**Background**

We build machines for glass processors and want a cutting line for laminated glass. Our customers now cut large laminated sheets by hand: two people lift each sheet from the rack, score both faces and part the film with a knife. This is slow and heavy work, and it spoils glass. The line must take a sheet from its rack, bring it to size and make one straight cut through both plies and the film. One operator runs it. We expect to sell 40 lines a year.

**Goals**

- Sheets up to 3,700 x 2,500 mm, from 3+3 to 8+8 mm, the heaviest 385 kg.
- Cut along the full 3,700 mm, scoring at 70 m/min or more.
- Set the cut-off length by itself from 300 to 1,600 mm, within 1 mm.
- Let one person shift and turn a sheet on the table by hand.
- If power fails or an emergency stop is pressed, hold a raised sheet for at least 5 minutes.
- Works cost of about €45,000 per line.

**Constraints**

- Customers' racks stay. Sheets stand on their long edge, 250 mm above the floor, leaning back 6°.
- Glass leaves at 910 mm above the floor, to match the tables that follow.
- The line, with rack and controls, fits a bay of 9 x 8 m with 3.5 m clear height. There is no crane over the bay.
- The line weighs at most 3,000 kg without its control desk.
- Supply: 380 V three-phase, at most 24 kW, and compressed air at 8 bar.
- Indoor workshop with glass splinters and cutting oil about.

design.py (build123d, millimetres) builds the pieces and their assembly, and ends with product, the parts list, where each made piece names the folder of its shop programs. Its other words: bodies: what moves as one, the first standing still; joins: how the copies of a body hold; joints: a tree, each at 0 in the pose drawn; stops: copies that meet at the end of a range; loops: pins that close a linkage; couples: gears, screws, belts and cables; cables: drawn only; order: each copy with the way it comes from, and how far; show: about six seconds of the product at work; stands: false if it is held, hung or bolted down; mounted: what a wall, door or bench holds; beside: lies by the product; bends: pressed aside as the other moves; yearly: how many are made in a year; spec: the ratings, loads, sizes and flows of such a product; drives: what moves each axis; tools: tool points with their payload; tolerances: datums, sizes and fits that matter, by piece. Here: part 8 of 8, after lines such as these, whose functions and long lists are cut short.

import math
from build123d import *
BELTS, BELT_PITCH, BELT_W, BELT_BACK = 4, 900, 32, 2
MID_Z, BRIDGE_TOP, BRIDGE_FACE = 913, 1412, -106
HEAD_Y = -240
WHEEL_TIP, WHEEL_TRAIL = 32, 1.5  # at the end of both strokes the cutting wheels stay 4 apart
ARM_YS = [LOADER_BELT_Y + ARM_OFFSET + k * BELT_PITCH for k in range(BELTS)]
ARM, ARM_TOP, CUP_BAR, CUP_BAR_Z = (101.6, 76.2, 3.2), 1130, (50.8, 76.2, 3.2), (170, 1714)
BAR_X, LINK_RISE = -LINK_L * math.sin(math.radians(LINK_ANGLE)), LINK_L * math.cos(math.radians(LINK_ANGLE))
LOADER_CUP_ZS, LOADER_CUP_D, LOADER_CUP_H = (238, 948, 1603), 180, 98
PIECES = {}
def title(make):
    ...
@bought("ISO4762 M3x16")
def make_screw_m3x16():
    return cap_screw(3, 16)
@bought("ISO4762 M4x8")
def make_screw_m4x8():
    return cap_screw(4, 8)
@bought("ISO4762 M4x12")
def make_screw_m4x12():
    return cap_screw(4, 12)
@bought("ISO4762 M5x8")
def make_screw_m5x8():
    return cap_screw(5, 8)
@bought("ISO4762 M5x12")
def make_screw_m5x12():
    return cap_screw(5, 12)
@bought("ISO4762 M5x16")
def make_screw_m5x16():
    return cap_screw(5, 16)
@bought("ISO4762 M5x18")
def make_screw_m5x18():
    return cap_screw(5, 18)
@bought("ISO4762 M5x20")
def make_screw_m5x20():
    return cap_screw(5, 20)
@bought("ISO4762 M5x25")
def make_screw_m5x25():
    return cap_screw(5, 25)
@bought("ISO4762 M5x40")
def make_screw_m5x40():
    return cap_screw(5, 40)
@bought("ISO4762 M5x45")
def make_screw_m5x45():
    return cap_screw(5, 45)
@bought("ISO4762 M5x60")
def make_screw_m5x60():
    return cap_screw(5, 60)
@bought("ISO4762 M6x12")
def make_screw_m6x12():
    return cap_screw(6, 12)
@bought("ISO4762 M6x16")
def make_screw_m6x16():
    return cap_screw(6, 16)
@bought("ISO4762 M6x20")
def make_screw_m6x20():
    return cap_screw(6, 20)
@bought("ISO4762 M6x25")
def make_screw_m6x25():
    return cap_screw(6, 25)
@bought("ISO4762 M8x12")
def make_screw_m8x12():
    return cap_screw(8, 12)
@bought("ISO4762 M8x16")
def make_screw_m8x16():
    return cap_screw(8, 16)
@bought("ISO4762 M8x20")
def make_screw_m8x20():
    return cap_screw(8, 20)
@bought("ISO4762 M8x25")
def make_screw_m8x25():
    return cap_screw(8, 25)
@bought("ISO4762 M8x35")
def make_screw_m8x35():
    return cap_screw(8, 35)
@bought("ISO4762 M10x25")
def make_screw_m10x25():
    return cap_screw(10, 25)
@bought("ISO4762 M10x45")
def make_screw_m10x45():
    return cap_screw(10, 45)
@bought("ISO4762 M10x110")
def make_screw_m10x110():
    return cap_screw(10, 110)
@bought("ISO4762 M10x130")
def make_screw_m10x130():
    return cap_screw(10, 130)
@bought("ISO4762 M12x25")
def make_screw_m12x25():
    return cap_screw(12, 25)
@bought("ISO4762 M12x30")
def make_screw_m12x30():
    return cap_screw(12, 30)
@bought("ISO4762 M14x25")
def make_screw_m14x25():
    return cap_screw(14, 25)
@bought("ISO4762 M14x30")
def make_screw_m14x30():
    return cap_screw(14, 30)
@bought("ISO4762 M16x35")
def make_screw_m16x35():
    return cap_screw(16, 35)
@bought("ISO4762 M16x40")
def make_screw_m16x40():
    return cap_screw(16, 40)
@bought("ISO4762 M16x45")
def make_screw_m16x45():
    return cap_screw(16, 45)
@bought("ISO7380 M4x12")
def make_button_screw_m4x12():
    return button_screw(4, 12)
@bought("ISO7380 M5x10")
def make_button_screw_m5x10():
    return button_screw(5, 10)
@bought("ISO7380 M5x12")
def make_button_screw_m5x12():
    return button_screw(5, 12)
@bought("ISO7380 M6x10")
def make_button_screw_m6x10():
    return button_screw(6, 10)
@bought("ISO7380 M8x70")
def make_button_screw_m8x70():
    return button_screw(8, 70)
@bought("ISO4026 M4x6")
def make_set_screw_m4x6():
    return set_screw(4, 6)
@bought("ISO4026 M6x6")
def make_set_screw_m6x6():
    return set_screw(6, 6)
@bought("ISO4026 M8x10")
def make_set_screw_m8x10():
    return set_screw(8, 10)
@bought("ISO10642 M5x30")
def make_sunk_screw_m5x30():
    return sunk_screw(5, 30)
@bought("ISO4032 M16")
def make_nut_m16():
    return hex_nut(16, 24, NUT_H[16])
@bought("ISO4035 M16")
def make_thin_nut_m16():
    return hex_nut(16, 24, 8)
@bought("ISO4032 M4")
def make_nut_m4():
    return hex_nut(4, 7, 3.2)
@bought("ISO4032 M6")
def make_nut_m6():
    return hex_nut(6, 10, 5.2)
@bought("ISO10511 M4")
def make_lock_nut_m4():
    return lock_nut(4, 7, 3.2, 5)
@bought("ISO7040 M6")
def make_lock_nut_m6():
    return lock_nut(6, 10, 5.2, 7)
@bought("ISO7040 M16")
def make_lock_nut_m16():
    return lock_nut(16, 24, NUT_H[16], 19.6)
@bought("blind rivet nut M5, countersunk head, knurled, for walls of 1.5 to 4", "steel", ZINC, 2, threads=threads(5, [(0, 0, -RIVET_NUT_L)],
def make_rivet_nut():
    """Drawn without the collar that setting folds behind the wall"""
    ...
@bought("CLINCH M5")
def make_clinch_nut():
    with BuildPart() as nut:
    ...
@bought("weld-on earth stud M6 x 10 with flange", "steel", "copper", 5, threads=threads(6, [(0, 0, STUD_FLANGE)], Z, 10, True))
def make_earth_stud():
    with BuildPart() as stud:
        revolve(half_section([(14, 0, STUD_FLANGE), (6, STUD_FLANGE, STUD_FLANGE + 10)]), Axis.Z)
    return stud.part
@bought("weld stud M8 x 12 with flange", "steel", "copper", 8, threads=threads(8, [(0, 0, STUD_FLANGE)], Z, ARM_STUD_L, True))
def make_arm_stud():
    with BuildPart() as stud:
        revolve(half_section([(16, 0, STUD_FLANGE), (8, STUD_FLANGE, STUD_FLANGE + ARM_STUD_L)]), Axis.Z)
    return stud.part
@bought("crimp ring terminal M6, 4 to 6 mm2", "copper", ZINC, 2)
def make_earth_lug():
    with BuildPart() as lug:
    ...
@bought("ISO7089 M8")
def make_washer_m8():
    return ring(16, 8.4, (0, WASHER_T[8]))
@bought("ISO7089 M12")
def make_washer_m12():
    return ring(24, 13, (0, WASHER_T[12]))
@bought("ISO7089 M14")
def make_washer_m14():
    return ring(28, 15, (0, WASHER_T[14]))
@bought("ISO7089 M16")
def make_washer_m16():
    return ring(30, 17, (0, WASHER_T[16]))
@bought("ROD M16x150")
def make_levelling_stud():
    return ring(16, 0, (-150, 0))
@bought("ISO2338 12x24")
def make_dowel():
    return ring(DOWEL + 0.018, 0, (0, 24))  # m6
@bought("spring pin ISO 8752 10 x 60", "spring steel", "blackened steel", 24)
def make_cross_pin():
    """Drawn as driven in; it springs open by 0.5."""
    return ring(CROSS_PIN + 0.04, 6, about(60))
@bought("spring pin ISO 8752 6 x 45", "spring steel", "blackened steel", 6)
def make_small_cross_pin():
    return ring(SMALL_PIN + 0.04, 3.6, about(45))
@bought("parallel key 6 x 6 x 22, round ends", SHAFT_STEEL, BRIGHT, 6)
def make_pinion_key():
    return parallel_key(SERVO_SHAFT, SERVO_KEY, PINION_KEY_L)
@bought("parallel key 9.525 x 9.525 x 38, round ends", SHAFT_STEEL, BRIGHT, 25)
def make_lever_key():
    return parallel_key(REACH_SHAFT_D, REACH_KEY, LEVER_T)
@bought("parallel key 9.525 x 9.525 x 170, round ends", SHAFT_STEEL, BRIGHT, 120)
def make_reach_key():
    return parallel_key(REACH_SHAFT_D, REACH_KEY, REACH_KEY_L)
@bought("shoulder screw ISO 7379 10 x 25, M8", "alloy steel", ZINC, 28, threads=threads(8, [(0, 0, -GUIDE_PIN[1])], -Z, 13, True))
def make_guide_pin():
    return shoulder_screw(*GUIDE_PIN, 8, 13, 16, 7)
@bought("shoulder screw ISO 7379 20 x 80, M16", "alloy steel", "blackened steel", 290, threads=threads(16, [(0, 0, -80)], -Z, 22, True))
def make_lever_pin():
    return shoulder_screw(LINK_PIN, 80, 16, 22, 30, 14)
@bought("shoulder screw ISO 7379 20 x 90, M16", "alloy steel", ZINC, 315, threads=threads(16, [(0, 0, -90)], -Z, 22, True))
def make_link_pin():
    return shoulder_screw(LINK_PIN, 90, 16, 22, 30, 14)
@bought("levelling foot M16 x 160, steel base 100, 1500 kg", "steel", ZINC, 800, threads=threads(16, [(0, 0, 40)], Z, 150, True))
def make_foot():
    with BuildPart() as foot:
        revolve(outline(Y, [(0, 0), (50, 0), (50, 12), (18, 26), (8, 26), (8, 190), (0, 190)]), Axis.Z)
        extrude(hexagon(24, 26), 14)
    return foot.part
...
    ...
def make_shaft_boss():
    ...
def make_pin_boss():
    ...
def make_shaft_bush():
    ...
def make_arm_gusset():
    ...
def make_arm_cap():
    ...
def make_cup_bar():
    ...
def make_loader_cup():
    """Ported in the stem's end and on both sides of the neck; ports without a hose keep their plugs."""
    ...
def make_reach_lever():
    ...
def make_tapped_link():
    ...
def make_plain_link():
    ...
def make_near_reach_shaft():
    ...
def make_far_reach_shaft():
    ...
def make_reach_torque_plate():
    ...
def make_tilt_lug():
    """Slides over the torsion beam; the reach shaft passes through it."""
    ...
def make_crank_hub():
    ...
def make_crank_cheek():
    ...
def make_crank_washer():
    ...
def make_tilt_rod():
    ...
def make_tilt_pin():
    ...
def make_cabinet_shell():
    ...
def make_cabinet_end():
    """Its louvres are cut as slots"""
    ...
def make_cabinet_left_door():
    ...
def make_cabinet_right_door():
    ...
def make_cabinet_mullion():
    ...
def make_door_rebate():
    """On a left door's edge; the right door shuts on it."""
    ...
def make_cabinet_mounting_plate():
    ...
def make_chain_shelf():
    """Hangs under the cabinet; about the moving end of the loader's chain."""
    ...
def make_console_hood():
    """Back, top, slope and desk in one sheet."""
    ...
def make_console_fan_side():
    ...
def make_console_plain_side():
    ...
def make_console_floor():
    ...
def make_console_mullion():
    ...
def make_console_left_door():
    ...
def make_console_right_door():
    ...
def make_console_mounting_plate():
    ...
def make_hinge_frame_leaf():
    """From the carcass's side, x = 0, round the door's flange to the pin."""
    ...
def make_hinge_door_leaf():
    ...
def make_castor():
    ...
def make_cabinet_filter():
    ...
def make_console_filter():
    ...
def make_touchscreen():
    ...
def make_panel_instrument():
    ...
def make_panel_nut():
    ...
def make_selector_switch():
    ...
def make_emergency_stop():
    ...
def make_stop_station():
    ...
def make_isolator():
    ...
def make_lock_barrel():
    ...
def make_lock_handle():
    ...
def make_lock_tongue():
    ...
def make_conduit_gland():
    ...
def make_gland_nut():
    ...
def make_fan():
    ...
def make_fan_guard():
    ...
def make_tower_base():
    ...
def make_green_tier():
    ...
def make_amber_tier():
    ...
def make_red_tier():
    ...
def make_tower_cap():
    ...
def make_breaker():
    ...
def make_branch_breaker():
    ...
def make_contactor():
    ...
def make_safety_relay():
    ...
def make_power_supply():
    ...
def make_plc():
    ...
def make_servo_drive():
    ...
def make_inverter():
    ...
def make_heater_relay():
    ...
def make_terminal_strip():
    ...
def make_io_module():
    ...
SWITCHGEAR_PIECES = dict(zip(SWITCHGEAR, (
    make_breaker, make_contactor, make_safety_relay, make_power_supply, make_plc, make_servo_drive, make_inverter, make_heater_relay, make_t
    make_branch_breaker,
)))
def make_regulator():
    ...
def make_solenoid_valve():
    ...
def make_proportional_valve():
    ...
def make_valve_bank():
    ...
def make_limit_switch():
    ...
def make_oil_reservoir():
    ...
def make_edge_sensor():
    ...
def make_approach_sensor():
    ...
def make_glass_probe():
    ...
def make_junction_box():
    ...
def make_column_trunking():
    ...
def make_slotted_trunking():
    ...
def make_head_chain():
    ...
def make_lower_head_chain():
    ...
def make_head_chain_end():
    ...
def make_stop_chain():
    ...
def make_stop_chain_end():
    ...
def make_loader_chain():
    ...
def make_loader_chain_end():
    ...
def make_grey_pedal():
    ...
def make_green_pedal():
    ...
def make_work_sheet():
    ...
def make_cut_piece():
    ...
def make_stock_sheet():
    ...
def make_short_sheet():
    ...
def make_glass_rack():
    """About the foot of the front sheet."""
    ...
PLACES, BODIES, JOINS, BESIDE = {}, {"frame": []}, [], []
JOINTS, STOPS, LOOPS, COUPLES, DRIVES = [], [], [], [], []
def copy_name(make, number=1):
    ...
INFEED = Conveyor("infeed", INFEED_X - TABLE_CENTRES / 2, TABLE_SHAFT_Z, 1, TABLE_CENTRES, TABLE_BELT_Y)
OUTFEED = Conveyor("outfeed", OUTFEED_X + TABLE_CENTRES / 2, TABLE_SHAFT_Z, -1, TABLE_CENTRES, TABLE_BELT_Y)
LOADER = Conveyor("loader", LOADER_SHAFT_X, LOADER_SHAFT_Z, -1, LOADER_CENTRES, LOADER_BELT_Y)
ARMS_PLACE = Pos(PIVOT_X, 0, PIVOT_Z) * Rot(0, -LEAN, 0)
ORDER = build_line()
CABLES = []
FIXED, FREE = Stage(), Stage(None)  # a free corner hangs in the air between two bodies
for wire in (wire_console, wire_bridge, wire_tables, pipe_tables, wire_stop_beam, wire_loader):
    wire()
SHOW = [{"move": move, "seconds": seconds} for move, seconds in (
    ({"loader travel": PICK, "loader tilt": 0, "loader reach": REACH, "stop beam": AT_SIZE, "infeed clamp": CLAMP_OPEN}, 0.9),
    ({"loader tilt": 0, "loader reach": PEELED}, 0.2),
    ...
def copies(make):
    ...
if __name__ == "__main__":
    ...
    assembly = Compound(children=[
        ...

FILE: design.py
        *copies(make_cup_beam_sleeve),  # Cup beam sleeve
        *copies(make_anvil_stand),  # Anvil stand
        *copies(make_cup_lift_seat),  # Cup lift seat
        *copies(make_slide_seat),  # Slide seat
        *copies(make_cup_carriage),  # Cup carriage
        *copies(make_cup_beam_fork),  # Cup beam fork
        *copies(make_pull_plate),  # Pull plate
        *copies(make_pull_lug),  # Pull lug
        *copies(make_pull_sleeve),  # Pull sleeve
        *copies(make_heater_bracket),  # Heater bracket
        *copies(make_heater_shaft),  # Heater shaft
        *copies(make_heater_arm),  # Heater arm
        *copies(make_heater_shoe),  # Heater shoe
        *copies(make_heater_reflector),  # Heater reflector
        *copies(make_heater_tube),  # Heater tube
        *copies(make_lamp_clip),  # Lamp clip
        *copies(make_stop_beam),  # Stop beam
        *copies(make_stop_beam_end),  # Stop beam end
        *copies(make_girder_shim),  # Girder shim
        *copies(make_cross_shaft_cover),  # Cross shaft cover
        *copies(make_cross_shaft_lug),  # Cross shaft lug
        *copies(make_side_plate),  # Side plate
        *copies(make_pinion_housing),  # Pinion housing
        *copies(make_pinion_shaft),  # Pinion shaft
        *copies(make_cross_shaft),  # Cross shaft
        *copies(make_end_cover),  # End cover
        *copies(make_stop_bracket),  # Stop bracket
        *copies(make_stop_puck),  # Stop puck
        *copies(make_floor_rail),  # Floor rail
        *copies(make_sleeper),  # Sleeper
        *copies(make_rail_stop),  # Rail stop
        *copies(make_track_flag),  # Track flag
        *copies(make_chassis_side),  # Chassis side
        *copies(make_chassis_cross_beam),  # Chassis cross beam
        *copies(make_front_wheel_beam),  # Front wheel beam
        *copies(make_middle_wheel_beam),  # Middle wheel beam
        *copies(make_rear_wheel_beam),  # Rear wheel beam
        *copies(make_chassis_cap),  # Chassis cap
        *copies(make_conveyor_post),  # Conveyor post
        *copies(make_bearing_post),  # Bearing post
        *copies(make_post_cap),  # Post cap
        *copies(make_cabinet_hanger),  # Cabinet hanger
        *copies(make_hanger_cap),  # Hanger cap
        *copies(make_axle_pad),  # Axle pad
        *copies(make_pivot_pad),  # Pivot pad
        *copies(make_pivot_pedestal),  # Pivot pedestal
        *copies(make_gear_bed),  # Gear bed
        *copies(make_travel_torque_plate),  # Travel torque plate
        *copies(make_trailing_axle),  # Trailing axle
        *copies(make_driven_axle),  # Driven axle
        *copies(make_track_wheel),  # Track wheel
        *copies(make_torsion_beam),  # Torsion beam
        *copies(make_torsion_beam_end),  # Torsion beam end
        *copies(make_trunnion),  # Trunnion
        *copies(make_tilt_arm),  # Tilt arm
        *copies(make_shaft_boss),  # Shaft boss
        *copies(make_pin_boss),  # Pin boss
        *copies(make_shaft_bush),  # Shaft bush
        *copies(make_arm_gusset),  # Arm gusset
        *copies(make_arm_cap),  # Arm cap
        *copies(make_cup_bar),  # Cup bar
        *copies(make_loader_cup),  # Loader cup
        *copies(make_reach_lever),  # Reach lever
        *copies(make_tapped_link),  # Tapped link
        *copies(make_plain_link),  # Plain link
        *copies(make_near_reach_shaft),  # Near reach shaft
        *copies(make_far_reach_shaft),  # Far reach shaft
        *copies(make_reach_torque_plate),  # Reach torque plate
        *copies(make_tilt_lug),  # Tilt lug
        *copies(make_crank_hub),  # Crank hub
        *copies(make_crank_cheek),  # Crank cheek
        *copies(make_crank_washer),  # Crank washer
        *copies(make_tilt_rod),  # Tilt rod
        *copies(make_tilt_pin),  # Tilt pin
        *copies(make_cabinet_shell),  # Cabinet shell
        *copies(make_cabinet_end),  # Cabinet end
        *copies(make_cabinet_left_door),  # Cabinet left door
        *copies(make_cabinet_right_door),  # Cabinet right door
        *copies(make_cabinet_mullion),  # Cabinet mullion
        *copies(make_door_rebate),  # Door rebate
        *copies(make_cabinet_mounting_plate),  # Cabinet mounting plate
        *copies(make_chain_shelf),  # Chain shelf
        *copies(make_console_hood),  # Console hood
        *copies(make_console_fan_side),  # Console fan side
        *copies(make_console_plain_side),  # Console plain side
        *copies(make_console_floor),  # Console floor
        *copies(make_console_mullion),  # Console mullion
        *copies(make_console_left_door),  # Console left door
        *copies(make_console_right_door),  # Console right door
        *copies(make_console_mounting_plate),  # Console mounting plate
        *copies(make_hinge_frame_leaf),  # Hinge frame leaf
        *copies(make_hinge_door_leaf),  # Hinge door leaf
        *copies(make_castor),  # Castor
        *copies(make_cabinet_filter),  # Cabinet filter
        *copies(make_console_filter),  # Console filter
        *copies(make_touchscreen),  # Touchscreen
        *copies(make_panel_instrument),  # Panel instrument
        *copies(make_panel_nut),  # Panel nut
        *copies(make_selector_switch),  # Selector switch
        *copies(make_emergency_stop),  # Emergency stop
        *copies(make_stop_station),  # Stop station
        *copies(make_isolator),  # Isolator
        *copies(make_lock_barrel),  # Lock barrel
        *copies(make_lock_handle),  # Lock handle
        *copies(make_lock_tongue),  # Lock tongue
        *copies(make_conduit_gland),  # Conduit gland
        *copies(make_gland_nut),  # Gland nut
        *copies(make_fan),  # Fan
        *copies(make_fan_guard),  # Fan guard
        *copies(make_tower_base),  # Tower base
        *copies(make_green_tier),  # Green tier
        *copies(make_amber_tier),  # Amber tier
        *copies(make_red_tier),  # Red tier
        *copies(make_tower_cap),  # Tower cap
        *copies(make_breaker),  # Breaker
        *copies(make_branch_breaker),  # Branch breaker
        *copies(make_contactor),  # Contactor
        *copies(make_safety_relay),  # Safety relay
        *copies(make_power_supply),  # Power supply
        *copies(make_plc),  # Plc
        *copies(make_servo_drive),  # Servo drive
        *copies(make_inverter),  # Inverter
        *copies(make_heater_relay),  # Heater relay
        *copies(make_terminal_strip),  # Terminal strip
        *copies(make_io_module),  # Io module
        *copies(make_regulator),  # Regulator
        *copies(make_solenoid_valve),  # Solenoid valve
        *copies(make_proportional_valve),  # Proportional valve
        *copies(make_valve_bank),  # Valve bank
        *copies(make_limit_switch),  # Limit switch
        *copies(make_oil_reservoir),  # Oil reservoir
        *copies(make_edge_sensor),  # Edge sensor
        *copies(make_approach_sensor),  # Approach sensor
        *copies(make_glass_probe),  # Glass probe
        *copies(make_junction_box),  # Junction box
        *copies(make_column_trunking),  # Column trunking
        *copies(make_slotted_trunking),  # Slotted trunking
        *copies(make_head_chain),  # Head chain
        *copies(make_lower_head_chain),  # Lower head chain
        *copies(make_head_chain_end),  # Head chain end
        *copies(make_stop_chain),  # Stop chain
        *copies(make_stop_chain_end),  # Stop chain end
        *copies(make_loader_chain),  # Loader chain
        *copies(make_loader_chain_end),  # Loader chain end
        *copies(make_grey_pedal),  # Grey pedal
        *copies(make_green_pedal),  # Green pedal
        *copies(make_work_sheet),  # Work sheet
        *copies(make_cut_piece),  # Cut piece
        *copies(make_stock_sheet),  # Stock sheet
        *copies(make_short_sheet),  # Short sheet
        *copies(make_glass_rack),  # Glass rack
    ])

product = {
    "name": "Laminated glass cutting line 3700 x 2500 with four-arm loader",
    "yearly": 40,
    "pieces": PIECES,
    "bodies": BODIES,
    "joins": JOINS,
    "joints": JOINTS,
    "stops": STOPS,
    "loops": LOOPS,
    "couples": COUPLES,
    "bends": [[copy_name(make, k + 1) for make in (make_table_belt, make_lift_strip)] for k in range(len(PLACES[make_lift_strip]))],
    "drives": DRIVES,
    "tools": [
        *[{"on": copy_name(make_loader_cup, 3 * k + 2), "at": list((ARMS_PLACE * Pos(BAR_X - CUP_BAR[0] / 2 - LOADER_CUP_H, y, LOADER_CUP_ZS[1])).position), "payload_kg": 385 / BELTS}
          for k, y in enumerate(ARM_YS)],
        {"on": copy_name(make_cutting_wheel), "at": [0, HEAD_Y - WHEEL_TRAIL, MID_Z + WHEEL_TIP], "payload_kg": 0},
    ],
    # Supply rails
    #   380 V 3-phase, 50 A: works supply, in a conduit of its own to the console's padlockable isolator and main breaker
    #   Contactors, 50 A: two in series for all drives, and one each for the blowers, the tables' vacuum pump and the heater
    #   Branch breakers: each blower 10 A, pump 2 A, heater 32 A, belt inverters 6 A, servo drives 16 A, loader 20 A
    #   380 V 3-phase, 20 A: after the drives' contactors, 5 x 2.5 mm2 through the terminal box and the loader chain to the loader cabinet's isolator; there inverters 16 A, pump 2 A
    #   220 V: phase and neutral, for the three servo drives, and from ahead of the contactors for the power supply
    #   24 V, 10 A: power supply, for the PLC, remote module, safety relay, screen, valves, sensors, tower and fans. A hybrid cable in the loader chain brings 24 V and the bus to the remote module
    #   Five conduits lead from the console to the terminal box, each 40 % full at most
    #   Earth: a stud and wire of its own on the near column, each table, the trolley, each carcass and each door; motors and lamp channel by a core of their cables
    # Drivers, inputs and their cables
    #   Head servos and stop servo (5 A, 15 A peak): a servo drive each; 4 x 1.5 mm2 and an encoder lead, over the floor or through the stop chain and stop beam
    #   Infeed and outfeed belts (2 A): an inverter each in the console; 4 x 1.5 mm2 from the terminal box. From the approach sensor on they creep at 30 mm/s, limited to 500 N together
    #   Blowers (8.5 A each) and the tables' vacuum pump (1.6 A): their own contactors; 4 x 2.5 mm2 from the terminal box
    #   Heater (one tube between two phases, 24 A, never on with the blowers): its contactor and solid-state relay; 3 x 4 mm2 silicone wire in the conduit at the outfeed's leg
    #   Loader travel, reach (1.6 A each), belts (2 A) and tilt (5 A), with their brakes: an inverter each, with brake output, in the loader cabinet; 7 x 1.5 mm2. Loader pump: its contactor there
    #   Solenoid, release and proportional valves: PLC outputs; multicore from the terminal box. Edge and approach sensors, limit, reed and foot switches: PLC inputs
    #   Glass probe, release valve, vacuum, track and rotary limit switches of the loader: remote module
    #   Emergency stops, on the console and at both sides of the gap to the loader: in series on both channels of the safety relay, which drops all contactors and the dump valve; the brakes close and the check valves keep the vacuum. Fans: 24 V at the terminal strip
    "cables": CABLES,
    "stands": False,  # the bridge and the loader's rails and chain tray are anchored to the floor
    "mounted": [copy_name(make, k + 1) for make in (make_floor_plate, make_sleeper, make_loader_chain_tray) for k in range(len(PLACES[make]))],
    "beside": BESIDE,
    "tolerances": {"together": [
        *[[title(make_beam_flange), title(make)] for make in (make_near_column, make_far_column)],  # dowel holes are reamed through both, once the beams are aligned
        [title(make_plain_link), title(make_tapped_link)],  # the two links of a pair are drilled clamped together, and stay a pair
    ]},
    "order": ORDER,
    "show": SHOW,
    "spec": {
        "grams": 3000000,
        "volts": 380,
        "watts": 24000,
        "hot": {copy_name(make_heater_tube, k + 1): 600 for k in range(len(PLACES[make_heater_tube]))},
    },
}
